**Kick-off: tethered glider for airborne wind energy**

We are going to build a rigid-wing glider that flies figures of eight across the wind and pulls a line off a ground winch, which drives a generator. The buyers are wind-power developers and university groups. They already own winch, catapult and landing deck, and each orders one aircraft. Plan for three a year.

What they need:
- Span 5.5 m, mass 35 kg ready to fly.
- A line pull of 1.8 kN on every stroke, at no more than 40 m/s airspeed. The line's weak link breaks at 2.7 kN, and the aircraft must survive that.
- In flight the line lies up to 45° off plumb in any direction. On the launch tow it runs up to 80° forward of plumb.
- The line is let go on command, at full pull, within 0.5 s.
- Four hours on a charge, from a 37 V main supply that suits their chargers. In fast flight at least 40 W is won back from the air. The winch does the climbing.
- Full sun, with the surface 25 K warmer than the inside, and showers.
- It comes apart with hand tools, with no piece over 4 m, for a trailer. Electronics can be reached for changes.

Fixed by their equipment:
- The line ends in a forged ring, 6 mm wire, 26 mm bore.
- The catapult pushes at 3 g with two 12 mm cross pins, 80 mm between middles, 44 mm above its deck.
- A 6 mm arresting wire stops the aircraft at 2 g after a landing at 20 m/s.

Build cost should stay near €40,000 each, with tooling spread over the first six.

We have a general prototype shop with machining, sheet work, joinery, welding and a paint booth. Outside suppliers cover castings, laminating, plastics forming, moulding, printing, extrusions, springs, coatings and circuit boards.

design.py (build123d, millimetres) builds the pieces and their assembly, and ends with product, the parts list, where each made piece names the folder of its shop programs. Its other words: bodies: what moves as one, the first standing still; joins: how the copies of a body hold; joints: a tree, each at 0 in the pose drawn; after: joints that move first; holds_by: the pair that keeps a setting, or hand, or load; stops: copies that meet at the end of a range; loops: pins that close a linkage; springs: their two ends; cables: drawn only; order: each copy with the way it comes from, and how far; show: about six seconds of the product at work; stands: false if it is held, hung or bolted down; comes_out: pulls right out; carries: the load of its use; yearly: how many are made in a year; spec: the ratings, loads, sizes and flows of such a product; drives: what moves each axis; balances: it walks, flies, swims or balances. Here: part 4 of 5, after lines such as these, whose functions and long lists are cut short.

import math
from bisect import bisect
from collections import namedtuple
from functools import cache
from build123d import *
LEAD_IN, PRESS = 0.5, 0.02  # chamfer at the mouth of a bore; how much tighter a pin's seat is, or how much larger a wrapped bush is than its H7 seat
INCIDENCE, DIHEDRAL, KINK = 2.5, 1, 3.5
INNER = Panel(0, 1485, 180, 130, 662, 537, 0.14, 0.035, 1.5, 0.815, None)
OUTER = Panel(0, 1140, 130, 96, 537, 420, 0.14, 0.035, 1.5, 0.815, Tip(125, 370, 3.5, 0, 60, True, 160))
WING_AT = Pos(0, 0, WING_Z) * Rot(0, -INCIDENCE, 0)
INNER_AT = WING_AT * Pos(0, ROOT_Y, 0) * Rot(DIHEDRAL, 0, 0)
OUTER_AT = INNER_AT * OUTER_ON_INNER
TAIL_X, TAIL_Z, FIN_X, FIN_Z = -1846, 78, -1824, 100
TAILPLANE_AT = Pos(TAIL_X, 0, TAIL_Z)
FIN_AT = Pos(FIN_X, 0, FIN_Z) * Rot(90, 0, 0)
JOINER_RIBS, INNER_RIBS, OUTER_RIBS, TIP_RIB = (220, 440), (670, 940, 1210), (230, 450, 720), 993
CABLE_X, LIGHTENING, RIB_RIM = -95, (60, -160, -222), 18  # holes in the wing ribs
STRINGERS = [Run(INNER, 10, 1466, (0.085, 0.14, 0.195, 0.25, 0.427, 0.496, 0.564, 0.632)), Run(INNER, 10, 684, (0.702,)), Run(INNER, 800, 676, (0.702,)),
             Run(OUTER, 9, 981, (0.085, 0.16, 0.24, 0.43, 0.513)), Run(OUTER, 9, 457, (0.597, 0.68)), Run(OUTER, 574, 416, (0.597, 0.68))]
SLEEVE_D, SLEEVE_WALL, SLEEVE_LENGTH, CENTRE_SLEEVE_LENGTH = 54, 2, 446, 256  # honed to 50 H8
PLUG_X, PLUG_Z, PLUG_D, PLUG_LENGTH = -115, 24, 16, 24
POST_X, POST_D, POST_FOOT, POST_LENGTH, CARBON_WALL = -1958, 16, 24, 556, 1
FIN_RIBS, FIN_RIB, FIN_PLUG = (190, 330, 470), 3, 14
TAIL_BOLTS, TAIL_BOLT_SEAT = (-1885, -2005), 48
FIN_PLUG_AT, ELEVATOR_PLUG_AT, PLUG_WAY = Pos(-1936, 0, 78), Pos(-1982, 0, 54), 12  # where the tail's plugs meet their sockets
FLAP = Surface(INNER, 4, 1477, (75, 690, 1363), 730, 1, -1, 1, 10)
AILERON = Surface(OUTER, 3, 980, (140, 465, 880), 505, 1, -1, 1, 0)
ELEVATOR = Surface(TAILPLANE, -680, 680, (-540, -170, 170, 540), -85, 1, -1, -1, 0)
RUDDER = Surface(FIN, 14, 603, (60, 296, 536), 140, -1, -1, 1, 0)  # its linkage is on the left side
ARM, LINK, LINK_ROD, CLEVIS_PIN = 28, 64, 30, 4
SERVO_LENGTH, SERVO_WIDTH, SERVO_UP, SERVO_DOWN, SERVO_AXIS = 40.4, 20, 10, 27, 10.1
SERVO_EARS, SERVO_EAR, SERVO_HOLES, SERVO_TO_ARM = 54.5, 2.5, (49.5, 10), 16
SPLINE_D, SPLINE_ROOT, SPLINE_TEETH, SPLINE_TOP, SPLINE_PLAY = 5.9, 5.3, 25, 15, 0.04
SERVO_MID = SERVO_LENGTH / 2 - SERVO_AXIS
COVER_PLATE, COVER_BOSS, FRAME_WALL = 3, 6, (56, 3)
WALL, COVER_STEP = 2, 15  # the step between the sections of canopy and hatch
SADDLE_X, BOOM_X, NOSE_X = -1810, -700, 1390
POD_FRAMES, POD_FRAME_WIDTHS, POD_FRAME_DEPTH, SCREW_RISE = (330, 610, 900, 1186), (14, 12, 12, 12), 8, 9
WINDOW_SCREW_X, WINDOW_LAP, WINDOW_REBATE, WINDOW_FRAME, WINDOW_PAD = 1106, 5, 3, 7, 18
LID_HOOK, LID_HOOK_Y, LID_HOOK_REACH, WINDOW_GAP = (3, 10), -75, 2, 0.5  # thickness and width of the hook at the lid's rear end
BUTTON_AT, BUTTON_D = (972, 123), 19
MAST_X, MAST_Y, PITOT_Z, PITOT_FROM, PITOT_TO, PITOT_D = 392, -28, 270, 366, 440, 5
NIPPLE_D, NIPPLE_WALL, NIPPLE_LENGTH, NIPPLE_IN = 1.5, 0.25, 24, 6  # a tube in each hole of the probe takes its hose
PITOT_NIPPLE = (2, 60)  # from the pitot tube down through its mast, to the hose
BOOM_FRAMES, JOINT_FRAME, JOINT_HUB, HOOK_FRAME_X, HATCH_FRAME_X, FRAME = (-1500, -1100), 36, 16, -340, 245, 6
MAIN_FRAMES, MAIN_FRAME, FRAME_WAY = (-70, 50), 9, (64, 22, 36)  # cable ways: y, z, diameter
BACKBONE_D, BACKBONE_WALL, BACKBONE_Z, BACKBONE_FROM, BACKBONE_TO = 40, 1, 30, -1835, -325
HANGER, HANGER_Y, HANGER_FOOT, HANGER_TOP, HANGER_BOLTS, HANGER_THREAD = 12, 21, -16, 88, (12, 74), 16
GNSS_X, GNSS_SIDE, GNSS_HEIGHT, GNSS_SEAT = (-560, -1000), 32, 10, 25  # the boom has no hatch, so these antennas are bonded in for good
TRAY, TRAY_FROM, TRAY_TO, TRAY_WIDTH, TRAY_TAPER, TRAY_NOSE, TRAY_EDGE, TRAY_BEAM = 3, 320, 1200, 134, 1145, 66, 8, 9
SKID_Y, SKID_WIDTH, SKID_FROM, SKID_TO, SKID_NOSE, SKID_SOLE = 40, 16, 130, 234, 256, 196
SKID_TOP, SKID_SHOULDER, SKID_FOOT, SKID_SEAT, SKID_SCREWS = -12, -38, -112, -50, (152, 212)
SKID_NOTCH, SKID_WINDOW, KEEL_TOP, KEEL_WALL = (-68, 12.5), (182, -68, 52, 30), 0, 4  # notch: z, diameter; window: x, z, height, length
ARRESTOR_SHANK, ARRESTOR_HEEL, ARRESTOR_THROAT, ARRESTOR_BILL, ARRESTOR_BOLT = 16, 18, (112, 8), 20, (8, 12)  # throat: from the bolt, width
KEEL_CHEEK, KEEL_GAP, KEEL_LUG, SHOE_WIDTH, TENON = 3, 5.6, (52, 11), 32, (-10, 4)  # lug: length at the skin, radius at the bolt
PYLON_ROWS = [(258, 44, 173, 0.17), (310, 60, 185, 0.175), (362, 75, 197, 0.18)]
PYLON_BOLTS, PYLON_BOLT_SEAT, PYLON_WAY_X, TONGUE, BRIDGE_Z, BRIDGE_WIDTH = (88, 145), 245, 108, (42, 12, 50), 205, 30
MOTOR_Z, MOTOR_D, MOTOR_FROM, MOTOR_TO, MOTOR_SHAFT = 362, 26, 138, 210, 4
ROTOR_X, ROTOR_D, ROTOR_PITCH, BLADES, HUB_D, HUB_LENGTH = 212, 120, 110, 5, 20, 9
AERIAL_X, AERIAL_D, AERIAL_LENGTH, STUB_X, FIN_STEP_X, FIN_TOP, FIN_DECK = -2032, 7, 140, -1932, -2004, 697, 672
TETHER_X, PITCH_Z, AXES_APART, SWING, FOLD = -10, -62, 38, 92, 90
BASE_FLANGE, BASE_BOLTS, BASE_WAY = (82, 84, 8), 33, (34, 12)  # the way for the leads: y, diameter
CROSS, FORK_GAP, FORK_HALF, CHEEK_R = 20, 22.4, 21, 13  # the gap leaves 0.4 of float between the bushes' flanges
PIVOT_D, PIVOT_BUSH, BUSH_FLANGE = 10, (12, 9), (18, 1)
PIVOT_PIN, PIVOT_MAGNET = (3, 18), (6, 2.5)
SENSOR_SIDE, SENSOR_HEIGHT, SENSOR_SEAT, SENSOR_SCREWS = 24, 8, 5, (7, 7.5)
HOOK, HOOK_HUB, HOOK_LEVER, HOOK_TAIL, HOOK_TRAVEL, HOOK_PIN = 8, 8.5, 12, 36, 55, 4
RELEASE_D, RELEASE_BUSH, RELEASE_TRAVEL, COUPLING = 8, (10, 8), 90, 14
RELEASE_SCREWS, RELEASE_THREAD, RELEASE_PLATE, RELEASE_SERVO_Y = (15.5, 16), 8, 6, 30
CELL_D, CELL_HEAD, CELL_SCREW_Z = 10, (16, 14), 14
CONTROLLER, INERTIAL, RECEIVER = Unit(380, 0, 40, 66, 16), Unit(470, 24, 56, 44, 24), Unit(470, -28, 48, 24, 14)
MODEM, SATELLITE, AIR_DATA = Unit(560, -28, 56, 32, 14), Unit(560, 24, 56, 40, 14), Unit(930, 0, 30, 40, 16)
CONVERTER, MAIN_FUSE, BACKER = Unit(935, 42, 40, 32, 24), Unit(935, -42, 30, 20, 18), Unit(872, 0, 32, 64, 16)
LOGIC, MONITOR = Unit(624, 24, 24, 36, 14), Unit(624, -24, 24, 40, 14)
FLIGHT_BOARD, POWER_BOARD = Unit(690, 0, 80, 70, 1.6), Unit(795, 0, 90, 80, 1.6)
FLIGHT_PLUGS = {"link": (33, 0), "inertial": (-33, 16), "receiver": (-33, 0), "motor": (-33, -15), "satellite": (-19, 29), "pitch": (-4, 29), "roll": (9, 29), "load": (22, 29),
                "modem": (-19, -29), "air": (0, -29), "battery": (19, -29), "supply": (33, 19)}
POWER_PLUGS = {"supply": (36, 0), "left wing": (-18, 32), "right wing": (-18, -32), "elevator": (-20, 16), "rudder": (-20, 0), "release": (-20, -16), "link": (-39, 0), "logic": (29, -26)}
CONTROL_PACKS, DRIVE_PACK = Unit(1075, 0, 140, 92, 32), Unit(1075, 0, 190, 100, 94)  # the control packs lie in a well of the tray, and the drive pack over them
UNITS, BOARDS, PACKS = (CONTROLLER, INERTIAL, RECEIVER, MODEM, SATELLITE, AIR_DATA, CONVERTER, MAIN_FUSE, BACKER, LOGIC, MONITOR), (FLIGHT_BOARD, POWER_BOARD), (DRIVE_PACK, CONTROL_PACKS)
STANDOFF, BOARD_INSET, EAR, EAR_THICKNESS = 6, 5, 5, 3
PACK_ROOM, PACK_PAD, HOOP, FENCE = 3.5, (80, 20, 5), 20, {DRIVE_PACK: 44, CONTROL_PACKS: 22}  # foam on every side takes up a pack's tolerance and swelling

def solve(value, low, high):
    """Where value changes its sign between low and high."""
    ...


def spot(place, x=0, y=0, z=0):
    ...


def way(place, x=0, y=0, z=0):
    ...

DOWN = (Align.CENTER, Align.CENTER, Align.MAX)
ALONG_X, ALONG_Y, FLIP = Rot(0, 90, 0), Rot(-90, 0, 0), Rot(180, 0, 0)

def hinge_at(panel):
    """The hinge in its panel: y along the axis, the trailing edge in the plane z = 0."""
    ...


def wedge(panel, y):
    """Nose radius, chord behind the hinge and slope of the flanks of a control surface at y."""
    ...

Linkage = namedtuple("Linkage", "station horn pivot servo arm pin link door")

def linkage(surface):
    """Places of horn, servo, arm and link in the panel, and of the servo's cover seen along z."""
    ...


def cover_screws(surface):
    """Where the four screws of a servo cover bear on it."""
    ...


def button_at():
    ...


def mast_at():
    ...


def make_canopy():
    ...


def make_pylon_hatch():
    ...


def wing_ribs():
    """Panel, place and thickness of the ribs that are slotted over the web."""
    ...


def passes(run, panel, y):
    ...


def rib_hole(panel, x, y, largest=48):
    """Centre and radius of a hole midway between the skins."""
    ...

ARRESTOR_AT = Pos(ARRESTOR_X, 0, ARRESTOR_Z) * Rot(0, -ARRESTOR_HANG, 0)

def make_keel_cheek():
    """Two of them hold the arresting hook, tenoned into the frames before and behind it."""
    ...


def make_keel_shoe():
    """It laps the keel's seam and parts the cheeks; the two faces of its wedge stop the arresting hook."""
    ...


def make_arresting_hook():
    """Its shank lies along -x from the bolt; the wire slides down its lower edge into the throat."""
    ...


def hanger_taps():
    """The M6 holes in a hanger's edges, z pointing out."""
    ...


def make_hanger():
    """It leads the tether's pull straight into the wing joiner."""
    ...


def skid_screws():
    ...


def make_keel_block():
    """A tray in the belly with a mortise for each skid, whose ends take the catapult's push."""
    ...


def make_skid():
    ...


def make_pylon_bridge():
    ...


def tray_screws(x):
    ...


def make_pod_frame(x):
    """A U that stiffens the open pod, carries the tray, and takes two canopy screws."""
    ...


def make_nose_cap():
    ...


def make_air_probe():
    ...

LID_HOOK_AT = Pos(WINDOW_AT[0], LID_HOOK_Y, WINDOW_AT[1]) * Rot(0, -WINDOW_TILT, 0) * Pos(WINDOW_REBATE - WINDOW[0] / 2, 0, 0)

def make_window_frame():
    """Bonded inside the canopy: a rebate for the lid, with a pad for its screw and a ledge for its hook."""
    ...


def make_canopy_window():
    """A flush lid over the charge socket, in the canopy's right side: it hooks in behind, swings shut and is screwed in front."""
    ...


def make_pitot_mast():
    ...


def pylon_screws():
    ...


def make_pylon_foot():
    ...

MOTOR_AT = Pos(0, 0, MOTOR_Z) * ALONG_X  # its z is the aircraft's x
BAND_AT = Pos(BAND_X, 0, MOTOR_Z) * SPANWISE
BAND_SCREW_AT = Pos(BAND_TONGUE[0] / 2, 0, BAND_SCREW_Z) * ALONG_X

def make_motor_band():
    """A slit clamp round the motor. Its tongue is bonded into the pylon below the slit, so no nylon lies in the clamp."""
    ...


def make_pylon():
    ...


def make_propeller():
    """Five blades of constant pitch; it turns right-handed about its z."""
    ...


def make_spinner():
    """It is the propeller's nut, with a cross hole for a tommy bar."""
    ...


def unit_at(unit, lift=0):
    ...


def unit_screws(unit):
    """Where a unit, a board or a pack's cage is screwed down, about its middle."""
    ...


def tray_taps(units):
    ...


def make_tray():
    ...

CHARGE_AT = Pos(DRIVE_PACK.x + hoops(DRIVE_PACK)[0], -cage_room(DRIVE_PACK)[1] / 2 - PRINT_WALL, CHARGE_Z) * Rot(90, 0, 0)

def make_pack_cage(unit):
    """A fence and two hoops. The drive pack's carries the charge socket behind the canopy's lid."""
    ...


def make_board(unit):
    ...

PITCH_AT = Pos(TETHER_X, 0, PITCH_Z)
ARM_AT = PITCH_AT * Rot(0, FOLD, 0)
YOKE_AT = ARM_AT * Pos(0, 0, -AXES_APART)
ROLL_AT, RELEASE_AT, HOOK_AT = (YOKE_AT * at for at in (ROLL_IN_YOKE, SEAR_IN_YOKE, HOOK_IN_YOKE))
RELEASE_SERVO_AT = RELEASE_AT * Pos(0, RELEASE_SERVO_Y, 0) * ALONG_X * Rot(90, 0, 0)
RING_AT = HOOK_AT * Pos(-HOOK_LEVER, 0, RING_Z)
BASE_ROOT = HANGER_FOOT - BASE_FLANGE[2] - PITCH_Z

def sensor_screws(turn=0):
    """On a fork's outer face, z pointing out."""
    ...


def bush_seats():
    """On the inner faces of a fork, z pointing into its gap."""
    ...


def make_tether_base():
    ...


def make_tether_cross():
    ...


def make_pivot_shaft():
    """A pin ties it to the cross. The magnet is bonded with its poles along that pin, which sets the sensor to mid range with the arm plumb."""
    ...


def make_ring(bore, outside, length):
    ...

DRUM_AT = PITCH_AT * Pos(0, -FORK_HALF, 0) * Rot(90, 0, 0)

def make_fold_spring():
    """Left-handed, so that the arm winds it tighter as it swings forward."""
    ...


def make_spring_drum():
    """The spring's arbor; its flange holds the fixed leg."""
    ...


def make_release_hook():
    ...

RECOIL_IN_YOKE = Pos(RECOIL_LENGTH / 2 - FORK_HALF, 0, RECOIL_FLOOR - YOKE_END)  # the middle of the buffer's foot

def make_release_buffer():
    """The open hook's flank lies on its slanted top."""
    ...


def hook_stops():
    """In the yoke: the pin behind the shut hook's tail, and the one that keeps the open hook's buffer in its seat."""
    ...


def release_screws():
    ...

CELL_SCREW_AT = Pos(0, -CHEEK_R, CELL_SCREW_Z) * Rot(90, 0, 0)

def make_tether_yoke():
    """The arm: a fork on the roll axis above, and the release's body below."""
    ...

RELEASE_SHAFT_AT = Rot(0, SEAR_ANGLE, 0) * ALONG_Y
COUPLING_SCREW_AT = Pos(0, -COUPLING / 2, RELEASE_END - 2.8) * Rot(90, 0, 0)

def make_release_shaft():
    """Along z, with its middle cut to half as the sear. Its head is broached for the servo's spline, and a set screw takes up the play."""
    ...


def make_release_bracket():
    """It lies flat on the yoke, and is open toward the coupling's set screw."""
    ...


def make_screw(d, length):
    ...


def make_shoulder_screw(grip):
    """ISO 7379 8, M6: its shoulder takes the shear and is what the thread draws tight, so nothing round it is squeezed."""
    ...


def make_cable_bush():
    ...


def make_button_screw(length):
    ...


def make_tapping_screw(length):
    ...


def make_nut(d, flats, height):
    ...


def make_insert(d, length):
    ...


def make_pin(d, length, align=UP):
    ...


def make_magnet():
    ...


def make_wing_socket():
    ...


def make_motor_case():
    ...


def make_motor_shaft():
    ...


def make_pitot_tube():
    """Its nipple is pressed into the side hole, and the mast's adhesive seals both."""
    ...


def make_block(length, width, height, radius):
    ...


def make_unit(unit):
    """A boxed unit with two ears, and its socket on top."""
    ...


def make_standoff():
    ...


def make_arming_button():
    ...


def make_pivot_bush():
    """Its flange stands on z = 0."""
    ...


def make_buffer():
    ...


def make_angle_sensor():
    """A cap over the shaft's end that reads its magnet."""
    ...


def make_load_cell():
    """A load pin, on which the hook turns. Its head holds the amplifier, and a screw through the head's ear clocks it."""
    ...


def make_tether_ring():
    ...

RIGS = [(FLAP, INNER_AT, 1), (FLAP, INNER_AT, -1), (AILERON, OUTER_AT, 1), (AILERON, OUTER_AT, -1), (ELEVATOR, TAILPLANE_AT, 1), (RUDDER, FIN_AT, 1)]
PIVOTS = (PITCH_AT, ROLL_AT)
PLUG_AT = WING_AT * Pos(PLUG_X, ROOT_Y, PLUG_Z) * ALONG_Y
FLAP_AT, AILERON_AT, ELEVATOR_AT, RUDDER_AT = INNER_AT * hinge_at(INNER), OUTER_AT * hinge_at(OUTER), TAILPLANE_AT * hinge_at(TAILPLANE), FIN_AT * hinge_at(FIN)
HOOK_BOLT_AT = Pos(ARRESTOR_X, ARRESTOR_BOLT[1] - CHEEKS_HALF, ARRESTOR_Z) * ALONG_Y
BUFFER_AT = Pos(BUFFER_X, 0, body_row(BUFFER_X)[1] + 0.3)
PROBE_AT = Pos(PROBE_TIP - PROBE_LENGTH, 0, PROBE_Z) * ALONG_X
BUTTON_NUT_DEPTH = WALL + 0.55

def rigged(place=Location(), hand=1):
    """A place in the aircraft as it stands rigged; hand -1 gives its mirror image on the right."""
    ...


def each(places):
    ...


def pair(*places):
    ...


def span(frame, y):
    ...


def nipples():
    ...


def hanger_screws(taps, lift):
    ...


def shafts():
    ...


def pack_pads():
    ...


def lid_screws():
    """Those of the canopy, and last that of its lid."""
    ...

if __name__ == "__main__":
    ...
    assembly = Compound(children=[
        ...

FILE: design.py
        rigged() * make_keel_shoe(),  # Keel shoe-1
        *[at * make_keel_cheek() for at in pair(Pos(0, (KEEL_GAP + KEEL_CHEEK) / 2, 0))],  # Keel cheek
        rigged(ARRESTOR_AT) * make_arresting_hook(),  # Arresting hook-1
        rigged(HOOK_BOLT_AT) * make_shoulder_screw(ARRESTOR_BOLT[1]),  # Hook bolt-1
        rigged(HOOK_BOLT_AT * FLIP * Pos(0, 0, ARRESTOR_BOLT[1])) * make_ring(6.4, 12, 1.6),  # Hook washer-1
        rigged(HOOK_BOLT_AT * FLIP * Pos(0, 0, ARRESTOR_BOLT[1] + 1.6)) * make_nut(6, 10, 7),  # Hook nut-1
        *[at * make_hanger() for at in pair(Pos(0, HANGER_Y, 0))],  # Hanger
        *[at * make_ring(6.4, 12, 1.6) for at in each(hanger_screws(hanger_taps()[:4], MAIN_FRAME))],  # Frame washer
        *[at * make_screw(6, 25) for at in each(hanger_screws(hanger_taps()[:4], MAIN_FRAME + 1.6))],  # Frame bolt
        rigged() * make_keel_block(),  # Keel block-1
        *[rigged(Pos(x, y, KEEL_TOP)) * make_insert(5, 8) for x, y in skid_screws()],  # Skid insert
        *[at * make_skid() for at in pair(Pos(0, SKID_Y, 0))],  # Skid
        *[rigged(Pos(x, y, SKID_SEAT) * FLIP) * make_screw(5, 50) for x, y in skid_screws()],  # Skid screw
        rigged() * make_pod_frame(POD_FRAMES[0]),  # Pod frame A-1
        rigged() * make_pod_frame(POD_FRAMES[1]),  # Pod frame B-1
        rigged() * make_pod_frame(POD_FRAMES[2]),  # Pod frame C-1
        rigged() * make_pod_frame(POD_FRAMES[3]),  # Pod frame D-1
        rigged() * make_nose_cap(),  # Nose cap-1
        rigged(PROBE_AT) * make_air_probe(),  # Air probe-1
        *[rigged(at) * make_ring(NIPPLE_D - 2 * NIPPLE_WALL, NIPPLE_D, NIPPLE_LENGTH) for at in nipples()],  # Probe nipple
        rigged() * make_canopy(),  # Canopy-1
        *[rigged(at * Pos(0, 0, -WALL - 0.3)) * make_insert(3, 5) for at in lid_screws()],  # Canopy insert
        *[rigged(at) * make_button_screw(8) for at in lid_screws()],  # Canopy screw
        rigged() * make_canopy_window(),  # Canopy window-1
        rigged() * make_window_frame(),  # Window frame-1
        rigged(button_at()) * make_arming_button(),  # Arming button-1
        rigged(button_at() * Pos(0, 0, -BUTTON_NUT_DEPTH) * FLIP) * make_nut(BUTTON_D, 22, 3),  # Button nut-1
        rigged() * make_pitot_mast(),  # Pitot mast-1
        rigged(Pos(PITOT_FROM, MAST_Y, PITOT_Z) * ALONG_X) * make_pitot_tube(),  # Pitot tube-1
        rigged(Pos(MAST_X, MAST_Y, PITOT_Z - 1.2) * FLIP) * make_ring(PITOT_NIPPLE[0] - 2 * NIPPLE_WALL, *PITOT_NIPPLE),  # Pitot nipple-1
        # Pylon
        rigged() * make_pylon_bridge(),  # Pylon bridge-1
        *[rigged(Pos(x, 0, BRIDGE_Z) * FLIP) * make_insert(5, 8) for x in PYLON_BOLTS],  # Pylon insert
        rigged() * make_pylon_hatch(),  # Pylon hatch-1
        rigged() * make_pylon_foot(),  # Pylon foot-1
        *[rigged(Pos(x, 0, PYLON_BOLT_SEAT)) * make_screw(5, 40) for x in PYLON_BOLTS],  # Pylon bolt
        rigged() * make_pylon(),  # Pylon-1
        *[at * make_tapping_screw(13) for at in each(pylon_screws())],  # Pylon screw
        rigged(MOTOR_AT) * make_motor_case(),  # Motor case-1
        rigged(MOTOR_AT) * make_motor_shaft(),  # Motor shaft-1
        rigged(BAND_AT) * make_motor_band(),  # Motor band-1
        rigged(BAND_AT * BAND_SCREW_AT) * make_screw(3, 12),  # Band screw-1
        rigged(MOTOR_AT * Pos(0, 0, ROTOR_X)) * make_propeller(),  # Propeller-1
        rigged(MOTOR_AT * Pos(0, 0, ROTOR_X + HUB_LENGTH)) * make_spinner(),  # Spinner-1
        # Equipment
        rigged() * make_tray(),  # Tray-1

        *[rigged(Pos(x, y, TRAY)) * make_tapping_screw(9.5) for frame in POD_FRAMES for x, y in tray_screws(frame)],  # Tray screw
        rigged(unit_at(CONTROLLER)) * make_unit(CONTROLLER),  # Motor controller-1
        rigged(unit_at(INERTIAL)) * make_unit(INERTIAL),  # Inertial unit-1
        rigged(unit_at(RECEIVER)) * make_unit(RECEIVER),  # Pilot receiver-1
        rigged(unit_at(MODEM)) * make_unit(MODEM),  # Telemetry modem-1
        rigged(unit_at(SATELLITE)) * make_unit(SATELLITE),  # Satellite receiver-1
        rigged(unit_at(AIR_DATA)) * make_unit(AIR_DATA),  # Air data unit-1
        rigged(unit_at(CONVERTER)) * make_unit(CONVERTER),  # Servo converter-1
        rigged(unit_at(MAIN_FUSE)) * make_unit(MAIN_FUSE),  # Main fuse-1
        rigged(unit_at(BACKER)) * make_unit(BACKER),  # Battery backer-1
        rigged(unit_at(LOGIC)) * make_unit(LOGIC),  # Logic supply-1
        rigged(unit_at(MONITOR)) * make_unit(MONITOR),  # Battery monitor-1
        *[rigged(unit_at(unit, EAR_THICKNESS) * Pos(x, y)) * make_screw(3, 6) for unit in (*UNITS, *PACKS) for x, y in unit_screws(unit)],  # Unit screw
        *[rigged(Pos(x, y, TRAY)) * make_standoff() for x, y in tray_taps(BOARDS)],  # Standoff
        rigged(unit_at(FLIGHT_BOARD, STANDOFF)) * make_board(FLIGHT_BOARD),  # Flight board-1
        rigged(unit_at(POWER_BOARD, STANDOFF)) * make_board(POWER_BOARD),  # Power board-1
        *[rigged(Pos(x, y, TRAY + STANDOFF + FLIGHT_BOARD.height)) * make_screw(3, 5) for x, y in tray_taps(BOARDS)],  # Board screw
        *[at * make_block(CONTROL_PACKS.length, CONTROL_PACKS.width / 2, CONTROL_PACKS.height, 3) for at in pair(span(unit_at(CONTROL_PACKS, -TRAY), CONTROL_PACKS.width / 4))],  # Control pack
        rigged(unit_at(DRIVE_PACK, PACK_ROOM)) * make_block(*DRIVE_PACK[2:], 3),  # Drive pack-1
        rigged(unit_at(CONTROL_PACKS)) * make_pack_cage(CONTROL_PACKS),  # Control pack cage-1
        rigged(unit_at(DRIVE_PACK)) * make_pack_cage(DRIVE_PACK),  # Drive pack cage-1
        *[at * make_block(*PACK_PAD, 0.5) for at in each(pack_pads())],  # Pack pad
        rigged(CHARGE_AT * Pos(0, 0, 1)) * make_wing_socket(),  # Charge socket-1
        # Tether fitting
        rigged(PITCH_AT) * make_tether_base(),  # Tether base-1
        rigged(PITCH_AT * Pos(0, BASE_WAY[0], BASE_ROOT)) * make_cable_bush(),  # Cable bush-1
        *[at * make_screw(6, 20) for at in each(hanger_screws(hanger_taps()[4:], BASE_FLANGE[2]))],  # Base bolt
        rigged(ARM_AT) * make_tether_cross(),  # Tether cross-1
        rigged(YOKE_AT) * make_tether_yoke(),  # Tether yoke-1
        *[rigged(pivot * at) * make_pivot_bush() for pivot in PIVOTS for at in bush_seats()],  # Pivot bush
        *[at * make_pivot_shaft() for at in each(shafts())],  # Pivot shaft
        *[at * ALONG_X * Pos(0, 0, -PIVOT_PIN[1] / 2) * make_pin(*PIVOT_PIN) for at in each(shafts())],  # Pivot pin
        *[at * Pos(0, 0, FORK_HALF - PIVOT_MAGNET[1]) * make_magnet() for at in each(shafts())],  # Sensor magnet
        *[rigged(span(pivot, FORK_HALF) * ALONG_Y) * make_angle_sensor() for pivot in PIVOTS],  # Angle sensor
        *[rigged(pivot * at * Pos(0, 0, SENSOR_SEAT)) * make_screw(3, 10) for pivot in PIVOTS for at in sensor_screws()],  # Sensor screw
        rigged(DRUM_AT) * make_fold_spring(),  # Fold spring-1
        rigged(DRUM_AT) * make_spring_drum(),  # Spring drum-1
        *[rigged(PITCH_AT * at * Pos(0, 0, SENSOR_SEAT)) * make_screw(3, 12) for at in sensor_screws(180)],  # Drum screw
        rigged(BUFFER_AT) * make_buffer(),  # Fold buffer-1
        rigged(span(HOOK_AT, -CHEEK_R) * Rot(90, 0, 0)) * make_load_cell(),  # Load cell-1
        rigged(HOOK_AT * CELL_SCREW_AT * Pos(0, 0, EAR_THICKNESS)) * make_screw(3, 10),  # Cell screw-1
        *[rigged(RELEASE_AT * Rot(turn, 0, 0) * Pos(0, 0, CHEEK_R - RELEASE_BUSH[1])) * make_ring(RELEASE_D + 0.02, RELEASE_BUSH[0] + PRESS, RELEASE_BUSH[1]) for turn in (-90, 90)],  # Release bush
        rigged(HOOK_AT) * make_release_hook(),  # Release hook-1
        rigged(YOKE_AT * RECOIL_IN_YOKE) * make_release_buffer(),  # Release buffer-1
        *[rigged(YOKE_AT * at * Pos(0, 0, -CHEEK_R)) * make_pin(HOOK_PIN, 2 * CHEEK_R) for at in hook_stops()],  # Stop pin
        rigged(RELEASE_AT * RELEASE_SHAFT_AT) * make_release_shaft(),  # Release shaft-1
        rigged(RELEASE_AT * RELEASE_SHAFT_AT * COUPLING_SCREW_AT * Pos(0, 0, (SPLINE_D - COUPLING) / 2 + 4)) * make_pin(3, 4, DOWN),  # Coupling screw-1
        rigged(RELEASE_AT) * make_release_bracket(),  # Release bracket-1
        *[rigged(RELEASE_AT * at * Pos(0, 0, RELEASE_PLATE)) * make_screw(3, 12) for at in release_screws()],  # Bracket screw
        rigged(RING_AT * ALONG_X) * make_tether_ring(),  # Tether ring-1
    ])


# ======== The product
def made(material, finish, *names, **words):
    return {name: {"folder": name.lower().replace(" ", "_"), "material": material, "finish": finish, **words} for name in names}


def standard(size, *names, **words):
    return {name: {"bought": size, **words} for name in names}


def bought(name, sold_as, material, finish, grams, **words):
    return {name: {"bought": sold_as, "material": material, "finish": finish, "grams": grams, **words}}


def thread(male, d, pitch, start, end):
    return {"male": male, "d": d, "pitch": pitch, "from": list(start), "to": list(end)}


def lettered(name, count):
    return [f"{name} {letter}" for letter in "ABCDEFGH"[:count]]


def copies(name, count=1, k=0):
    """The k-th run of count copies."""
    return [f"{name}-{k * count + n + 1}" for n in range(count)]


def first(*names):
    return [f"{name}-1" for name in names]


def joined(how, these, those):
    return [[a, b, how] for a in these for b in those]


def one_to_one(how, these, those):
    return [[a, b, how] for a, b in zip(these, those)]


def xyz(vector):
    return [round(v, 4) for v in Vector(vector)]


def put(names, coming=None, travel=0):
    return {"put": names, **({"from": xyz(coming), "travel": travel} if coming else {})}


def led(names, *moves):
    return {"put": names, "path": [xyz(move) for move in moves]}


def group(name, *steps):
    return {"group": name, "steps": list(steps)}


def hinge(name, on, moves, place, axis=(0, 1, 0), **words):
    return {"name": name, "type": "hinge", "on": on, "moves": moves, "at": xyz(place.position), "axis": xyz(way(place, *axis)), **words}


FORE, AFT, LEFT, RIGHT, ABOVE, BELOW = (1, 0, 0), (-1, 0, 0), (0, 1, 0), (0, -1, 0), (0, 0, 1), (0, 0, -1)
HANDS, WING_RIBS, POD_FRAME_NAMES = ("Left", "Right"), ["Root rib", *lettered("Wing rib", 8)], lettered("Pod frame", 4)
SURFACES = ["Left flap", "Right flap", "Left aileron", "Right aileron", "Elevator", "Rudder"]
TRAVEL = {FLAP: [-10, 40], AILERON: [-20, 20], ELEVATOR: [-30, 30], RUDDER: [-30, 30]}  # trailing edge down, or to the left
UNIT_NAMES = ["Motor controller", "Inertial unit", "Pilot receiver", "Telemetry modem", "Satellite receiver", "Air data unit", "Servo converter", "Main fuse", "Battery backer", "Logic supply", "Battery monitor"]
STRINGER_NAMES = [*lettered("Inner stringer", 3), *lettered("Outer stringer", 3)]
STRIP_NAMES = ["Boom keel strip", "Boom crown strip", "Rear keel strip", "Rear crown strip", "Front keel strip"]
FRAME_NAMES = ["Rear boom frame", "Front boom frame", "Joint frame", "Hook frame", "Rear main frame", "Front main frame", "Hatch frame"]
SERVO = "brushless servo 40 x 20, 7.4 V, 5 N m at 6 A, 67 rpm, travel 120 degrees, steel gears, overload cut-out, sealed"
SERVO_RATED, SERVO_PEAK, SERVO_SPEED = 1.7, 5, 400
TETHER_PULL = 1800
MOTOR = "brushless inrunner motor 26 x 72, 37 V, 600 rpm a volt, 12 A, 4 mm shaft with flat and M4"
Section = namedtuple("Section", "joins order")


def link_ratios(surface):
    """The least and the most that the servo turns for one degree of its surface, over the whole travel."""
    parts = linkage(surface)
    pivot, shaft = ((parts.station.inverse() * place).position for place in (parts.pivot, parts.servo))

    def arm_angle(turn):
        eye = spot(Rot(0, -turn * surface.side, 0), pivot.X, 0, pivot.Z)
        return solve(lambda a: math.hypot(shaft.X + ARM * math.sin(a) - eye.X, shaft.Z + ARM * math.cos(a) - eye.Z) - LINK, -1.2, 1.2)

    angles = [arm_angle(turn) for turn in range(TRAVEL[surface][0], TRAVEL[surface][1] + 1)]
    steps = [abs(math.degrees(b - a)) for a, b in zip(angles, angles[1:])]
    return min(steps), max(steps)


def control_surface(k):
    """Bodies, joints, joins and steps of one surface with its servo and link."""
    (surface, panel_at, hand), name, kind = RIGS[k], SURFACES[k].lower(), SURFACES[k].split()[-1].capitalize()
    n, count, before = 1 + (hand < 0), len(surface.hinges), sum(len(rig[0].hinges) for rig in RIGS[:k])
    parts = Linkage(*[rigged(panel_at * place, hand) for place in linkage(surface)])
    axis = rigged(panel_at * hinge_at(surface.panel), hand)
    if surface is ELEVATOR:
        shells, ribs, ends = copies("Elevator shell", 2), copies("Elevator hinge rib", count - 1), copies("Elevator end rib", 2)
        ribs.insert(1, "Elevator locating rib-1")
    else:
        shells, ribs, ends = ([f"{piece}-{n}" for piece in lettered(f"{kind} {word}", number)] for word, number in (("shell", 2), ("hinge rib", count), ("end rib", 2)))
        shells = shells[::-hand]
    brackets, bushes, pins, hinge_bolts = ([f"{piece}-{before + i + 1}" for i in range(count)] for piece in ("Hinge bracket", "Hinge bush", "Hinge pin", "Hinge screw"))
    blocks, horn_rib = [*copies("Wing hinge block", 12), *copies("Tail hinge block", 7)][before:before + count], f"{kind} horn rib-{n}"
    horn, case, output, arm, screw, rod = (f"{piece}-{k + 1}" for piece in ("Horn", "Servo case", "Servo output", "Servo arm", "Arm screw", "Link rod"))
    forks, bolts, nuts, cover = copies("Clevis", 2, k), copies("Clevis bolt", 2, k), copies("Link nut", 2, k), f"{SURFACES[k]} servo cover-1"
    spar = {FLAP: "Inner", AILERON: "Outer", ELEVATOR: "Tailplane", RUDDER: "Fin"}[surface] + f" rear spar-{n}"
    up, along, out, shaft, link = way(axis, z=1), way(axis, y=1), way(parts.station, z=1), way(parts.servo, z=1), way(parts.link, x=1)
    least, most = link_ratios(surface)
    return {
        "bodies": {name: [*shells, *ribs, *ends, horn_rib, *pins, horn], f"{name} arm": [output, arm, screw], f"{name} link": [*forks, *bolts, rod, *nuts]},
        "joints": [hinge(name, "airframe", name, axis, (0, -1, 0), range=TRAVEL[surface]),
                   hinge(f"{name} servo", "airframe", f"{name} arm", parts.servo * Pos(0, 0, SERVO_TO_ARM), (0, 0, 1)),
                   hinge(f"{name} clevis", f"{name} arm", f"{name} link", parts.pin)],
        "loops": [{"between": [f"{name} link", name], "at": xyz(parts.pivot.position), "axis": xyz(along)}],
        "drives": [{"joint": name, "by": [case, output], "rated": round(SERVO_RATED * least, 1), "peak": round(SERVO_PEAK * least, 1), "speed": round(SERVO_SPEED / most), "brake": False}],
        "joins": [*joined("glue", shells[:1], shells[1:]), *joined("glue", shells, [*ribs, *ends, horn_rib]), *one_to_one("glue", ribs, pins), *one_to_one("press", brackets, bushes),
                  *joined("glue", blocks, [spar]), [horn, shells[surface.side > 0], "glue"], *one_to_one("snap", bolts, forks)],
        "bench": [*[group(f"{name} hinge {i + 1}", put([brackets[i]]), put([bushes[i]], along, 20), put([ribs[i]], way(axis, x=-1), 40), put([pins[i]], along, 25)) for i in range(count)],
                  group(name, put(shells[:1]), *[put([f"@{name} hinge {i + 1}"], up, 50) for i in range(count)], put([*ends, horn_rib], up, 50), put(shells[1:], up, 50), put([horn], out, 20)),
                  group(f"{name} servo", put([case, output]), put([arm], shaft, 12), put([screw], shaft, 15), put([cover], out * surface.door * surface.side, 50), put(copies("Servo screw", 4, k), shaft, 20)),
                  group(f"{name} link", put([rod]), put(nuts[:1], link * -1, 15), put(nuts[1:], link, 15), put(forks[:1], link * -1, 15), put(forks[1:], link, 15))],
        "blocks": [put(blocks, up, 60)],
        "fitting": [put([f"@{name}"], way(axis, x=-1), 60), put(hinge_bolts, up * -1, 40), put([f"@{name} servo"], out * surface.door * surface.side, 90),
                    *[put([copy], way(rigged(panel_at * at, hand), z=1), 15) for copy, at in zip(copies("Cover screw", 4, k), cover_screws(surface))],
                    put([f"@{name} link"], out, 30), put(bolts, way(parts.link, y=1), 15)]}


CONTROLS = [control_surface(k) for k in range(len(RIGS))]


def controls(word, rigs=slice(None)):
    return [entry for control in CONTROLS[rigs] for entry in control[word]]


def wing(k):
    side, hand = HANDS[k], 1 - 2 * k
    inner, outer = ([f"{side} {panel} {face} skin-1" for face in ("lower", "upper")] for panel in ("inner", "outer"))
    own = lambda *names: [f"{name}-{k + 1}" for name in names]
    ribs, kink, web, sleeve, collar = own(*WING_RIBS), own("Front kink rib", "Rear kink rib"), own("Spar web"), own("Wing sleeve"), own("Bolt collar")
    inner_caps, outer_caps, splices, saddles, dowels = (copies(name, 2, k) for name in ("Inner spar cap", "Outer spar cap", "Spar splice", "Sleeve saddle", "Wing dowel"))
    frames, guards = first(f"{side} flap servo frame", f"{side} aileron servo frame"), [f"Slot guard-{k + 1}", f"Slot guard-{k + 3}"]
    up, outer_up, inboard = way(rigged(INNER_AT, hand), z=1), way(rigged(OUTER_AT, hand), z=1), (0, -hand, 0)
    noses, skins = own("Inner nose strip", "Outer nose strip"), {INNER: inner, OUTER: outer}
    runs = [(run, face, copies(name, len(run.shares), 2 * k + face)) for run, name in zip(STRINGERS, STRINGER_NAMES) for face in (0, 1)]
    crossed = lambda run: [rib for rib, (panel, y, _) in zip(ribs, wing_ribs()) if passes(run, panel, y)]
    laid = lambda face: [put([copy for run, at, strips in runs if run.panel is panel and at == face for copy in strips], coming, 40) for panel, coming in ((INNER, up), (OUTER, outer_up))]
    joins = [*joined("glue", inner[:1], inner[1:]), *joined("glue", outer[:1], outer[1:]), *one_to_one("glue", inner_caps, inner), *one_to_one("glue", outer_caps, outer),
             *joined("glue", web, [*inner_caps, *outer_caps, *splices, *own("Web doubler"), *ribs, *saddles]), *joined("glue", inner, [*ribs[:6], *kink, *own("Inner rear spar")]),
             *joined("glue", outer, [*ribs[6:], *kink, *own("Outer rear spar", "Tip rib")]), *joined("glue", own("Inner rear spar"), ribs[:6]), *joined("glue", own("Outer rear spar"), ribs[6:]),
             *joined("glue", sleeve, [*ribs[:3], *saddles, *collar]), *joined("glue", ribs[:1], [*dowels, *own("Wing plug")]), *joined("press", own("Wing bolt insert"), collar),
             *one_to_one("glue", frames, [inner[0], outer[0]]), *one_to_one("glue", guards, [inner[1], outer[1]]), *joined("glue", noses[:1], inner), *joined("glue", noses[1:], outer),
             *[join for run, face, strips in runs for join in joined("glue", strips, [skins[run.panel][face], *crossed(run)])]]
    order = [group(f"{side} collar", put(collar), put(own("Wing bolt insert"), way(WING_AT, z=1), 15)),
             group(f"{side} wing", put(inner[:1]), put(outer[:1], (0, hand, 0), 20), put(inner_caps[:1], up, 40), put(outer_caps[:1], outer_up, 40),
                   put(noses[:1], up, 20), put(noses[1:], outer_up, 20), *laid(0), put(web, up, 130), put([*splices, *own("Web doubler")], up, 100),
                   put(ribs[:6], up, 110), put(ribs[6:], outer_up, 110), put(kink, way(rigged(INNER_AT * Rot(KINK / 2, 0, 0), hand), z=1), 100), put(own("Tip rib"), outer_up, 80),
                   put(saddles, way(WING_AT, z=1), 80), put([f"@{side} collar"], way(WING_AT, z=1), 110), put(sleeve, inboard, SLEEVE_LENGTH + 10), put([*dowels, *own("Wing plug")], inboard, 30),
                   put(own("Inner rear spar"), way(rigged(FLAP_AT, hand), z=1), 60), put(own("Outer rear spar"), way(rigged(AILERON_AT, hand), z=1), 60),
                   *CONTROLS[k]["blocks"], *CONTROLS[k + 2]["blocks"], put(frames, up, 80), *laid(1),
                   put(inner_caps[1:], up, 20), put(outer_caps[1:], outer_up, 20), put(outer[1:], outer_up, 80), put(inner[1:], up, 80), put(guards, up, 10),
                   *CONTROLS[k]["fitting"], *CONTROLS[k + 2]["fitting"])]
    return Section(joins, order)


def tail():
    skins, ribs, block = first("Tailplane lower skin", "Tailplane upper skin"), copies("Tailplane rib", 6), first("Tail block")
    sides, fin_ribs, ends = first("Left fin skin", "Right fin skin"), first(*lettered("Fin rib", 3)), first("Fin foot", "Fin cap")
    joins = [*joined("glue", skins[:1], [skins[1], "Elevator servo frame-1"]), *joined("glue", [*skins, *first("Tailplane spar", "Tailplane rear spar")], [*ribs, *block]),
             *joined("glue", skins, first("Tailplane rear spar")), *joined("glue", sides[:1], [sides[1], "Rudder servo frame-1"]), *joined("glue", sides, [*fin_ribs, *ends, "Fin rear spar-1"]),
             *joined("glue", first("Fin post"), [*fin_ribs, ends[0]]), *joined("glue", first("Fin rear spar"), fin_ribs), *joined("press", copies("Tail insert", 2), ends[:1]),
             ["Aerial insert-1", ends[1], "press"], ["Stub aerial-1", ends[1], "glue"], *one_to_one("glue", copies("Tail plug", 2), [ends[0], *block])]
    order = [group("tailplane frame", put(first("Tailplane spar")), put(block, LEFT, 600), *[step for i in range(3) for step in (put([ribs[i]], LEFT, 400), put([ribs[i + 3]], RIGHT, 400))]),
             group("tailplane", put(skins[:1]), put(["@tailplane frame"], ABOVE, 40), put(first("Tailplane rear spar"), ABOVE, 40), *CONTROLS[4]["blocks"], put(first("Elevator servo frame"), ABOVE, 40),
                   put(skins[1:], ABOVE, 40), put(["Tail plug-2"], BELOW, 20), *CONTROLS[4]["fitting"]),
             group("fin frame", put(ends[:1]), put(copies("Tail insert", 2), ABOVE, 20), put(["Tail plug-1"], BELOW, 30), put(first("Fin post"), ABOVE, 100), *[put([rib], ABOVE, 320) for rib in fin_ribs]),
             group("fin", put(sides[:1]), put(first("Rudder servo frame"), RIGHT, 50), put(["@fin frame"], RIGHT, 50), put(first("Fin rear spar"), RIGHT, 50), *CONTROLS[5]["blocks"], put(ends[1:], RIGHT, 40), put(sides[1:], RIGHT, 40),
                   put(first("Aerial insert", "Stub aerial"), ABOVE, 40), put(first("Rod aerial"), ABOVE, 15), *CONTROLS[5]["fitting"])]
    return Section(joins, order)


def tether_fitting():
    cross, base, yoke = first("Tether cross"), first("Tether base"), first("Tether yoke")
    bushes, axles, pins, magnets = copies("Pivot bush", 4), copies("Pivot shaft", 2), copies("Pivot pin", 2), copies("Sensor magnet", 2)
    joins = [*joined("press", [*bushes[:2], "Cable bush-1"], base), *joined("press", [*bushes[2:], *copies("Release bush", 2), *copies("Stop pin", 2)], yoke),
             *joined("press", pins, cross), *one_to_one("press", pins, axles), *one_to_one("glue", magnets, axles)]

    def bushed(i):
        return [led([bush], way(PIVOTS[i] * seat, z=PIVOT_BUSH[1]), way(PIVOTS[i], z=-30)) for bush, seat in zip(copies("Pivot bush", 2, i), bush_seats())]

    def pivot(i, name):
        head = way(shafts()[i], z=1)
        return [put([f"@{name}"], way(PIVOTS[i], z=1), 40), put([axles[i]], head, 50), put([pins[i]], way(shafts()[i], x=1), 25), put([magnets[i]], head, 10),
                put([f"Angle sensor-{i + 1}"], head, 15), put(copies("Sensor screw", 2, i), head, 15)]

    order = [group("base", put(base), *bushed(0), put(first("Cable bush"), BELOW, 12)),
             group("arm", put(yoke), *bushed(1), put(["Release bush-1"], LEFT, 10), put(["Release bush-2"], RIGHT, 10), put(first("Tether ring"), way(YOKE_AT, z=-1), 40),
                   put(first("Release hook"), way(YOKE_AT, x=1), 40), put(first("Load cell"), RIGHT, 30), put(first("Cell screw"), RIGHT, 15),
                   put(first("Release buffer"), way(YOKE_AT, x=-1), 20), put(copies("Stop pin", 2), LEFT, 30),
                   put(first("Release shaft"), LEFT, 30), put(first("Release bracket"), LEFT, 15), put(copies("Bracket screw", 2), LEFT, 15),
                   put(["Servo case-7", "Servo output-7"], LEFT, 20), put(copies("Servo screw", 4, 6), LEFT, 45), put(first("Coupling screw"), way(RELEASE_AT * RELEASE_SHAFT_AT * COUPLING_SCREW_AT, z=1), 10)),
             group("tether fitting", put(cross), *pivot(1, "arm"), *pivot(0, "base"), put(first("Fold spring"), RIGHT, 25), put(first("Spring drum"), RIGHT, 50), put(copies("Drum screw", 2), RIGHT, 55))]
    return Section(joins, order)


def fuselage():
    pods, booms, frames, pod_frames = first("Left pod shell", "Right pod shell"), first("Left boom shell", "Right boom shell"), first(*FRAME_NAMES), first(*POD_FRAME_NAMES)
    fairings, cheeks, saddles = [first(f"{side} front fairing", f"{side} rear fairing") for side in HANDS], copies("Keel cheek", 2), copies("Antenna saddle", 2)
    unit_bolts, strips, hangers, cages = copies("Unit screw", len(tray_taps((*UNITS, *PACKS)))), first(*STRIP_NAMES), copies("Hanger", 2), first("Control pack cage", "Drive pack cage")
    washers, bolts, inserts, screws = copies("Frame washer", 8), copies("Frame bolt", 8), copies("Canopy insert", 9), copies("Canopy screw", 9)
    normals, pads = [way(at, z=1) for at in lid_screws()], copies("Pack pad", len(pack_pads()))
    stuck = [put([pad], way(at, z=1), 20) for pad, at in zip(pads, pack_pads())]
    hooked = {**led(first("Canopy window"), way(LID_HOOK_AT, x=LID_HOOK_REACH + 0.5), Vector(RIGHT) * 30), "turn": {"at": xyz(rigged(LID_HOOK_AT * Pos(-WINDOW_REBATE, -2, 0)).position), "axis": [0, 0, -1], "angle": 2}}
    joins = [*joined("glue", pods[:1], pods[1:]), *joined("glue", booms[:1], booms[1:]), *joined("glue", booms, [*frames[:3], *strips[:2], "Tail saddle-1"]),
             *joined("glue", pods, [*frames[2:], *pod_frames, *strips[2:], *first("Nose cap", "Keel block", "Keel shoe", "Fold buffer")]),
             *joined("glue", strips[:2], frames[:2]), *joined("glue", strips[2:4], frames[3:4]), *joined("glue", strips[4:], pod_frames),
             *joined("glue", first("Backbone"), [*frames[:4], *saddles, "Tail saddle-1"]), *one_to_one("glue", copies("Satellite antenna", 2), saddles), *joined("glue", cheeks, [*frames[3:5], "Keel shoe-1"]),
             *joined("glue", first("Keel block", "Pylon bridge"), frames[5:]), *joined("glue", first("Centre sleeve"), [*hangers, fairings[0][0], fairings[1][0]]), *joined("glue", hangers, frames[4:6]),
             *[join for pod, (front, rear), plug in zip(pods, fairings, copies("Wing socket", 2)) for join in (*joined("glue", [front, rear], [pod]), *joined("glue", [rear, plug], [front]))],
             *joined("glue", copies("Tail socket", 2), first("Tail saddle")), *joined("press", copies("Skid insert", 4), first("Keel block")), *joined("press", copies("Pylon insert", 2), first("Pylon bridge")),
             *one_to_one("press", inserts, [*sorted(pod_frames * 2), "Window frame-1"]), ["Motor band-1", "Pylon-1", "glue"], ["Motor band-1", "Motor case-1", "clamp"],
             *joined("glue", first("Air probe"), ["Nose cap-1", *copies("Probe nipple", 5)]), *joined("glue", first("Window frame", "Pitot mast"), first("Canopy")),
             *joined("glue", first("Pitot tube", "Pitot nipple"), first("Pitot mast")), ["Pitot nipple-1", "Pitot tube-1", "press"], ["Charge socket-1", cages[1], "glue"],
             *one_to_one("glue", pads, [*cages[:1] * 6, *cages[1:] * 6, *first("Tray") * 2, *copies("Control pack", 2)[::-1]])]
    order = [group("keel", put(first("Keel shoe")), put(cheeks, ABOVE, 70)),
             group("keel block", put(first("Keel block")), put(copies("Skid insert", 4), ABOVE, 15)),
             group("bridge", put(first("Pylon bridge")), put(copies("Pylon insert", 2), BELOW, 15)),
             group("pod frames", put(strips[4:]), put(pod_frames, ABOVE, 20), *[put([insert], normal, 10) for insert, normal in zip(inserts[:-1], normals)]),
             group("probe", put(first("Air probe")), put(copies("Probe nipple", 5), AFT, 10)), group("nose", put(first("Nose cap")), put(["@probe"], FORE, 40)),
             group("canopy", put(first("Canopy")), put(first("Window frame"), LEFT, 20), put(inserts[-1:], normals[-1], 10), hooked, put(screws[-1:], normals[-1], 15),
                   put(first("Pitot mast"), way(mast_at(), z=1), 15), put(first("Pitot tube"), FORE, 50), put(first("Pitot nipple"), BELOW, 50),
                   put(first("Arming button"), way(button_at(), z=1), 35), put(first("Button nut"), way(button_at(), z=-1), 32)),
             group("pylon", put(first("Pylon")), put(first("Motor band"), ABOVE, 50), put(first("Motor case", "Motor shaft"), FORE, 70), put(first("Band screw"), LEFT, 20), put(first("Propeller"), FORE, 25), put(first("Spinner"), FORE, 15)),
             group("control cage", put(cages[:1]), *stuck[:6]), group("drive cage", put(cages[1:]), *stuck[6:12], put(first("Charge socket"), RIGHT, 30)),
             group("tray", put(first("Tray")), put([*first(*UNIT_NAMES), *copies("Standoff", 8)], ABOVE, 20), put(first("Flight board", "Power board"), ABOVE, 20),
                   put([*unit_bolts[:-8], *copies("Board screw", 8)], ABOVE, 20), put(["@control cage"], BELOW, 40), put(unit_bolts[-4:], BELOW, 40), *stuck[12:14]),
             put(first("Backbone")), put(first("Tail saddle"), AFT, 60), put(copies("Tail socket", 2), ABOVE, 50), *[put([copy], FORE, 1200) for copy in (*frames[:2], saddles[1], frames[2], saddles[0], frames[3])],
             put(copies("Satellite antenna", 2), ABOVE, 20), put(["@keel"], FORE, 30), put([frames[4]], FORE, 20), put(hangers, FORE, 20), put([frames[5]], FORE, 20),
             *[put([run[n] for n in numbers], coming, 30) for numbers, coming in (((0, 1, 4, 5), AFT), ((2, 3, 6, 7), FORE)) for run in (washers, bolts)],
             put(["@keel block"], FORE, 20), put(["@bridge"], FORE, 20), put([frames[6]], FORE, 20), put(strips[0:4:2], BELOW, 20), put(strips[1:4:2], ABOVE, 20), put(pods[:1], LEFT, 130), put(booms[:1], LEFT, 80),
             put(["@pod frames"], RIGHT, 130), put(["@nose"], RIGHT, 50), put(pods[1:], RIGHT, 130), put(booms[1:], RIGHT, 80), put(first("Centre sleeve"), LEFT, 270),
             *[put([copy], coming, 60) for pieces, plug, coming in zip(fairings, copies("Wing socket", 2), (LEFT, RIGHT)) for copy in (*pieces, plug)],
             put(first("Arresting hook"), way(ARRESTOR_AT, z=-1), 50), put(first("Hook bolt"), LEFT, 30), put(first("Hook washer"), RIGHT, 15), put(first("Hook nut"), RIGHT, 15),
             put(first("Fold buffer"), BELOW, 10), put(["@tether fitting"], BELOW, 40), put(copies("Base bolt", 4), BELOW, 70), put(copies("Skid", 2), BELOW, 30), put(copies("Skid screw", 4), BELOW, 110),
             put(["@tray"], ABOVE, 250), put(copies("Tray screw", 8), ABOVE, 20), *[put([copy], ABOVE, 160) for copy in copies("Control pack", 2)], *stuck[14:],
             *[put([copy], ABOVE, 160) for copy in ("Drive pack-1", "@drive cage")], put(unit_bolts[-8:-4], ABOVE, 160), put(first("Pylon hatch"), ABOVE, 120), put(first("Pylon foot"), ABOVE, 30), put(copies("Pylon bolt", 2), ABOVE, 110),
             put(["@canopy"], ABOVE, 170), *[put([screw], normal, 15) for screw, normal in zip(screws[:-1], normals)], put(["@pylon"], ABOVE, 60), put(copies("Pylon screw", 2), RIGHT, 20)]
    return Section(joins, order)


SECTIONS = [wing(0), wing(1), tail(), tether_fitting(), fuselage()]
RIGGING = [put(["@tailplane"], ABOVE, 50), put(["@fin"], ABOVE, 90), put(copies("Tail bolt", 2), BELOW, 120), put(first("Wing joiner"), LEFT, 720),
           put(["@Left wing"], LEFT, 450), put(["@Right wing"], RIGHT, 450), put(copies("Wing bolt", 2), way(WING_AT, z=-1), 90)]


def cable(d, finish, *points, hand=1):
    """Through points of the airframe, or through pairs of a body and a point."""
    bodies, spots = zip(*[point if isinstance(point, list) else ("airframe", point) for point in points])
    spots = [rigged(Pos(p), hand).position for p in spots]
    steps = [(b - a).normalized() for a, b in zip(spots, spots[1:])]
    return {"d": d, "finish": finish, "through": [[body, xyz(p), xyz((a + b).normalized())] for body, p, a, b in zip(bodies, spots, [steps[0], *steps], [*steps, steps[-1]])]}


def onto(place, reach=22):
    """The last two points of a cable that ends at a place, coming down its z."""
    return [spot(place, z=reach), spot(place)]


def unit_plug(unit, y=0):
    return onto(unit_at(unit, unit.height + 4) * Pos(0, y))


def board_plug(name):
    board, plugs = (FLIGHT_BOARD, FLIGHT_PLUGS) if name.startswith("flight") else (POWER_BOARD, POWER_PLUGS)
    return onto(unit_at(board, STANDOFF + board.height + 7) * Pos(*plugs[name.split(" ", 1)[1]]), 26)


def button_plug(x, y):
    return onto(button_at() * Pos(x, y, -30) * FLIP, 16)


def servo_plug(place):
    return onto(place * Pos(SERVO_MID, 0, -SERVO_DOWN) * FLIP, 12)


def servo_lead(at, surface):
    """Out of the servo's foot, and forward past the end of its frame's wall."""
    foot = at * linkage(surface).servo * Pos(SERVO_MID, 0, -SERVO_DOWN)
    return [spot(foot, x, 0, -z) for x, z in ((0, 0), (4, 10), (16, 15), (FRAME_WALL[0] / 2 + 6, 15))]


def wing_way(frame, panel, stations, lift):
    return [spot(frame, CABLE_X, y, rib_hole(panel, CABLE_X, y)[0][1] + lift) for y in stations]


def past_the_sleeve(y, z=0):
    """Forward through both main frames, under the wing joiner, and through the hatch frame."""
    way_y = math.copysign(FRAME_WAY[0], y) + y
    return [(MAIN_FRAMES[0], way_y, 16 + z), (TETHER_X, way_y, 12 + z), (MAIN_FRAMES[1], way_y, 16 + z), (HATCH_FRAME_X, 0.6 * way_y, 56 + z)]


def over_the_sleeve(y):
    return [(MAIN_FRAMES[0], y, 130), (MAIN_FRAMES[1], y, 130), (HATCH_FRAME_X, y, 110)]


def from_the_tail(i, j):
    """Past the front tail bolt, and forward inside the backbone."""
    return [(TAIL_BOLTS[0], 13 * j, BACKBONE_Z + 3 * i), *[(x, 4 * j, BACKBONE_Z + 4 * i) for x in (BACKBONE_FROM, BACKBONE_FROM + 30, *BOOM_FRAMES, BOOM_X, BACKBONE_TO - 40, BACKBONE_TO + 10)],
            (-200, 40 * j, BACKBONE_Z + 4 * i), *past_the_sleeve((4 + 3 * i) * j, 6)]


def down_the_fin(i, j):
    return onto(FIN_PLUG_AT * Pos(2.5 * i, 2.5 * j, PLUG_LENGTH), 18)


def from_the_fin(i, j):
    return [*onto(FIN_PLUG_AT * Pos(2.5 * i, 2.5 * j, -PLUG_LENGTH) * FLIP, 6)[::-1], (FIN_PLUG_AT.position.X + 16, 7 * j, BACKBONE_Z + 4 + 3 * i), *from_the_tail(i, j)]


def from_the_belly(k):
    """Up through the tether base, and forward through the main frame and the hatch frame."""
    i, j = 2 * math.cos(k * math.pi / 2), 2 * math.sin(k * math.pi / 2)
    x, y = TETHER_X + i, BASE_WAY[0] + j
    return [(x, y, HANGER_FOOT - 16), (x, y, HANGER_FOOT + 2), (x + 18, y + 10, 8), (MAIN_FRAMES[1], 56 + j, 28 - i), (HATCH_FRAME_X, 20 + 3 * k, 76)]


def from_the_arm(k):
    """A loop beside the pitch axis, long enough for the arm's whole swing."""
    return [*[spot(PITCH_AT, x, y + 3 * k, z) for x, y, z in ((-52, 42, -20), (-22, 54, -30), (6, 46, -8))], *from_the_belly(k)]


def to_the_button(k):
    """The harness lies in a loop, so that the canopy lifts far enough to unplug it."""
    return [(900, -34 - 3 * k, 84 + 3 * k), (870, 0, 120 + 4 * k), (905, 34, 132 + 4 * k), (945, 8, 122 + 4 * k), *button_plug(4 * math.cos(k * math.pi / 2), 4 * math.sin(k * math.pi / 2))]


def from_the_well(y):
    """Out of a control pack under its cage's fence, and up past the tray's edge."""
    return [(CONTROL_PACKS.x - CONTROL_PACKS.length / 2, y, -26), (990, y, -27), (965 + y / 2, 58, -14), (945 + y / 2, 76, 10)]


def tuft(k, y, start):
    """A length of wool, taped to the wing or its surface to show the flow."""
    (surface, at, hand), hinge_frame = RIGS[k], hinge_at(RIGS[k][0].panel)
    radius, _, slope = wedge(surface.panel, y)
    body = "airframe" if start > 0 else SURFACES[k].lower()
    points = [[body, spot(at * hinge_frame, x, y + swerve, radius / math.cos(slope) + x * math.tan(slope) + 1.5)] for x, swerve in ((start, 0), (start - 20, -3), (start - 40, 2))]
    return cable(2, "dark red wool", *points, hand=hand)


PACK_END, HOSE_WAY = DRIVE_PACK.x - DRIVE_PACK.length / 2, ((POD_FRAMES[3], 62, 30), (DRIVE_PACK.x, 68, 50), (975, 62, 72), (945, 28, 76))
TUFT_ROWS = {FLAP: (400, 1100), AILERON: (225, 700)}
FIN_WAY = [(POST_X + 32, FIN_Z + y) for y in FIN_RIBS[::-1]]

# Supply rails
#   37 V, 17 A: drive pack > 20 A main fuse > first pole of the arming button > motor controller (12 A) > three-core lead > motor; the button feeds the servo converter (5 A) too.
#   7.4 to 8.4 V, 42 A at the peak: servo converter and two control packs > the backer's ideal diodes and 60 A switch, which the button's second pole works > XT60 > power board >
#     a 7.5 A fuse for each of the seven servos (6 A peak), on cores of 1 mm2: a six-core trunk to each wing's root plug, then a lead each to flap and aileron;
#     elevator and rudder through the backbone to the tail's plugs; release through the tether base. So the button cuts every drive.
#     Either control pack alone carries all servos at their peak, and the converter alone carries them at their rated torque (14 A).
#   5 V, 1.2 A: the logic supply draws on both rails, so that neither can take the autopilot down > flight board, with its own 3.3 V > link cable with the seven servo pulses.
#   The flight board feeds and reads the inertial unit, satellite receiver, modem, pilot's receiver and battery monitor (serial), the air data unit (I2C),
#   both angle sensors and the load pin (5 V analogue, divided to 3.2 V), and sends the motor controller its pulse. Aerials and antennas have a coaxial cable each.
#   The monitor reads volts, amperes and temperature of each pack; all three are charged through it, from the socket behind the canopy's lid.
# The last entries are no leads, but the weak link that the tether line begins with (it breaks at 2.7 kN) and the wool tufts, which are taped on
CABLES = [
    *[entry for hand, side in ((1, "left"), (-1, "right")) for entry in (
        cable(4, "black PVC", *onto(PLUG_AT * Pos(0, 0, PLUG_LENGTH))[::-1], *wing_way(INNER_AT, INNER, (*JOINER_RIBS, INNER_RIBS[0]), -3), spot(INNER_AT, -140, 765, 16), *servo_lead(INNER_AT, FLAP)[::-1], hand=hand),
        cable(4, "black PVC", *onto(PLUG_AT * Pos(0, 0, PLUG_LENGTH))[::-1], *wing_way(INNER_AT, INNER, (*JOINER_RIBS, *INNER_RIBS, INNER.end), 3), *wing_way(OUTER_AT, OUTER, OUTER_RIBS[:2], 0),
              spot(OUTER_AT, -115, 525, 14), *servo_lead(OUTER_AT, AILERON)[::-1], hand=hand),
        cable(6, "black PVC", *onto(PLUG_AT * Pos(0, 0, -PLUG_LENGTH) * FLIP, 14)[::-1], (-100, 70, 26), *past_the_sleeve(1, -3), (640, 56, 60), *board_plug("power left wing"), hand=hand),
        cable(7, "red silicone", *from_the_well(16), (925, 66, 50), *unit_plug(BACKER, 24), hand=hand))],
    *[cable(4, "grey PVC", *[(x, hand * y, z) for x, y, z in (*from_the_well(38), (930, 74, 60), (800, 48, 72))], (680, hand * 6 - 24, 72), *unit_plug(MONITOR, 6 * hand)) for hand in (1, -1)],
    cable(4, "grey PVC", (PACK_END, -20, 76), (955, -20, 76), (880, -16, 80), (680, -24, 78), *unit_plug(MONITOR)),
    cable(6, "black PVC", *onto(CHARGE_AT * Pos(0, 0, 1 - PLUG_LENGTH) * FLIP, 14)[::-1], (992, -2, 114), (940, -4, 100), (690, -36, 86), *unit_plug(MONITOR, -13)),
    cable(4, "black PVC", *servo_lead(TAILPLANE_AT, ELEVATOR), *[spot(TAILPLANE_AT, x, y, z) for x, y, z in ((-96, -130, 0), (-92, -100, 0), (-96, -52, 0), (-124, -30, 3))], spot(ELEVATOR_PLUG_AT, 0, -12, PLUG_LENGTH + 5), spot(ELEVATOR_PLUG_AT, z=PLUG_LENGTH)),
    cable(4, "black PVC", *onto(ELEVATOR_PLUG_AT * Pos(0, 0, -PLUG_LENGTH) * FLIP, 5)[::-1], (POST_X - 14, -10, 20), (POST_X, -16, 22), *from_the_tail(1, -1), (640, -20, 70), *board_plug("power elevator")),
    cable(4, "black PVC", *servo_lead(FIN_AT, RUDDER)[:3], (POST_X - 12, -8, FIN_Z + 79), (POST_X + 2, -12, FIN_Z + 68), (POST_X + 16, -6, FIN_Z + 48), *down_the_fin(-1, 1)),
    cable(4, "black PVC", *from_the_fin(-1, 1), (640, 20, 70), *board_plug("power rudder")),
    cable(2.5, "black coaxial cable", (AERIAL_X, 0, FIN_TOP - 7), (AERIAL_X, 0, FIN_DECK - 10), (AERIAL_X + 12, 0, FIN_DECK - 21), (POST_X - 30, 0, FIN_DECK - 32), (POST_X + 10, -3, FIN_DECK - 66), *[(x - 4, -2, z) for x, z in FIN_WAY], *down_the_fin(-1, -1)),
    cable(2.5, "black coaxial cable", *from_the_fin(-1, -1), (480, -44, 70), *unit_plug(MODEM, -8)),
    cable(2.5, "black coaxial cable", (STUB_X - 30, 0, FIN_DECK), (STUB_X - 30, 0, FIN_DECK - 20), *[(x + 4, 2, z) for x, z in FIN_WAY], *down_the_fin(1, 1)),
    cable(2.5, "black coaxial cable", *from_the_fin(1, 1), (400, 0, 64), *unit_plug(RECEIVER, -4)),
    cable(2.5, "black coaxial cable", (GNSS_X[1] + GNSS_SIDE / 2, 0, 60), (GNSS_X[1] + 60, 0, 62), (BOOM_X, 0, 84), (HOOK_FRAME_X, 4, 100), *over_the_sleeve(16), (500, 30, 80), *unit_plug(SATELLITE, 12)),
    cable(2.5, "black coaxial cable", (GNSS_X[0] + GNSS_SIDE / 2, 0, 60), (GNSS_X[0] + 60, 0, 62), (HOOK_FRAME_X, -4, 100), *over_the_sleeve(12), (500, 22, 80), *unit_plug(SATELLITE, 4)),
    cable(2.5, "black PVC", spot(PITCH_AT, 0, FORK_HALF + 5, SENSOR_SIDE / 2), spot(PITCH_AT, 0, FORK_HALF + 7, 20), *from_the_belly(3), (620, 20, 84), *board_plug("flight pitch")),
    cable(2.5, "black PVC", *[["yoke", spot(ROLL_AT, -x, y, z)] for x, y, z in ((SENSOR_SIDE / 2, FORK_HALF + 4, 0), (26, 18, 6))], *from_the_arm(0), (620, 24, 84), *board_plug("flight roll")),
    cable(2.5, "black PVC", ["yoke", spot(HOOK_AT, -CELL_HEAD[0] / 2, -20)], *[["yoke", spot(YOKE_AT, *p)] for p in ((-8, -17, -78), (-8, -15, -56), (-2, -15, -38), (0, -6, -26), (2, 16, -22))],
          *from_the_arm(1), (620, 28, 84), *board_plug("flight load")),
    cable(4, "black PVC", *[["yoke", p] for p in (*servo_plug(RELEASE_SERVO_AT)[::-1], spot(RELEASE_AT, 10, 70, 16))], *from_the_arm(2), (640, -10, 84), *board_plug("power release")),
    cable(5, "black silicone", (MOTOR_FROM, 0, MOTOR_Z - 8), (MOTOR_FROM - 10, 0, MOTOR_Z - 9), (PYLON_WAY_X + 1, 0, MOTOR_Z - 36), *[(PYLON_WAY_X, 0, z) for z in (PYLON_ROWS[0][0], BRIDGE_Z + 10, BRIDGE_Z - 5)], (PYLON_WAY_X + 20, -2, BRIDGE_Z - 40),
          (HATCH_FRAME_X, -14, 130), *unit_plug(CONTROLLER)),
    cable(4, "red silicone", (PACK_END, -30, 60), (955, -34, 62), *unit_plug(MAIN_FUSE, 3)),
    cable(4, "red silicone", *unit_plug(MAIN_FUSE, -3)[::-1], *to_the_button(0)),
    cable(4, "red silicone", *to_the_button(2)[::-1], (840, -52, 92), (480, -30, 96), *unit_plug(CONTROLLER, -22)),
    cable(2.5, "red silicone", *to_the_button(1)[::-1], (915, 10, 68), *unit_plug(CONVERTER, -9)),
    cable(2.5, "grey PVC", *to_the_button(3)[::-1], (892, -34, 66), *unit_plug(BACKER, -12)),
    cable(4, "black silicone", (PACK_END, -10, 60), (955, -10, 64), (880, -26, 92), (480, -22, 92), *unit_plug(CONTROLLER, -14)),
    cable(2.5, "black silicone", (PACK_END, 30, 60), (955, 33, 62), *unit_plug(CONVERTER, -3)),
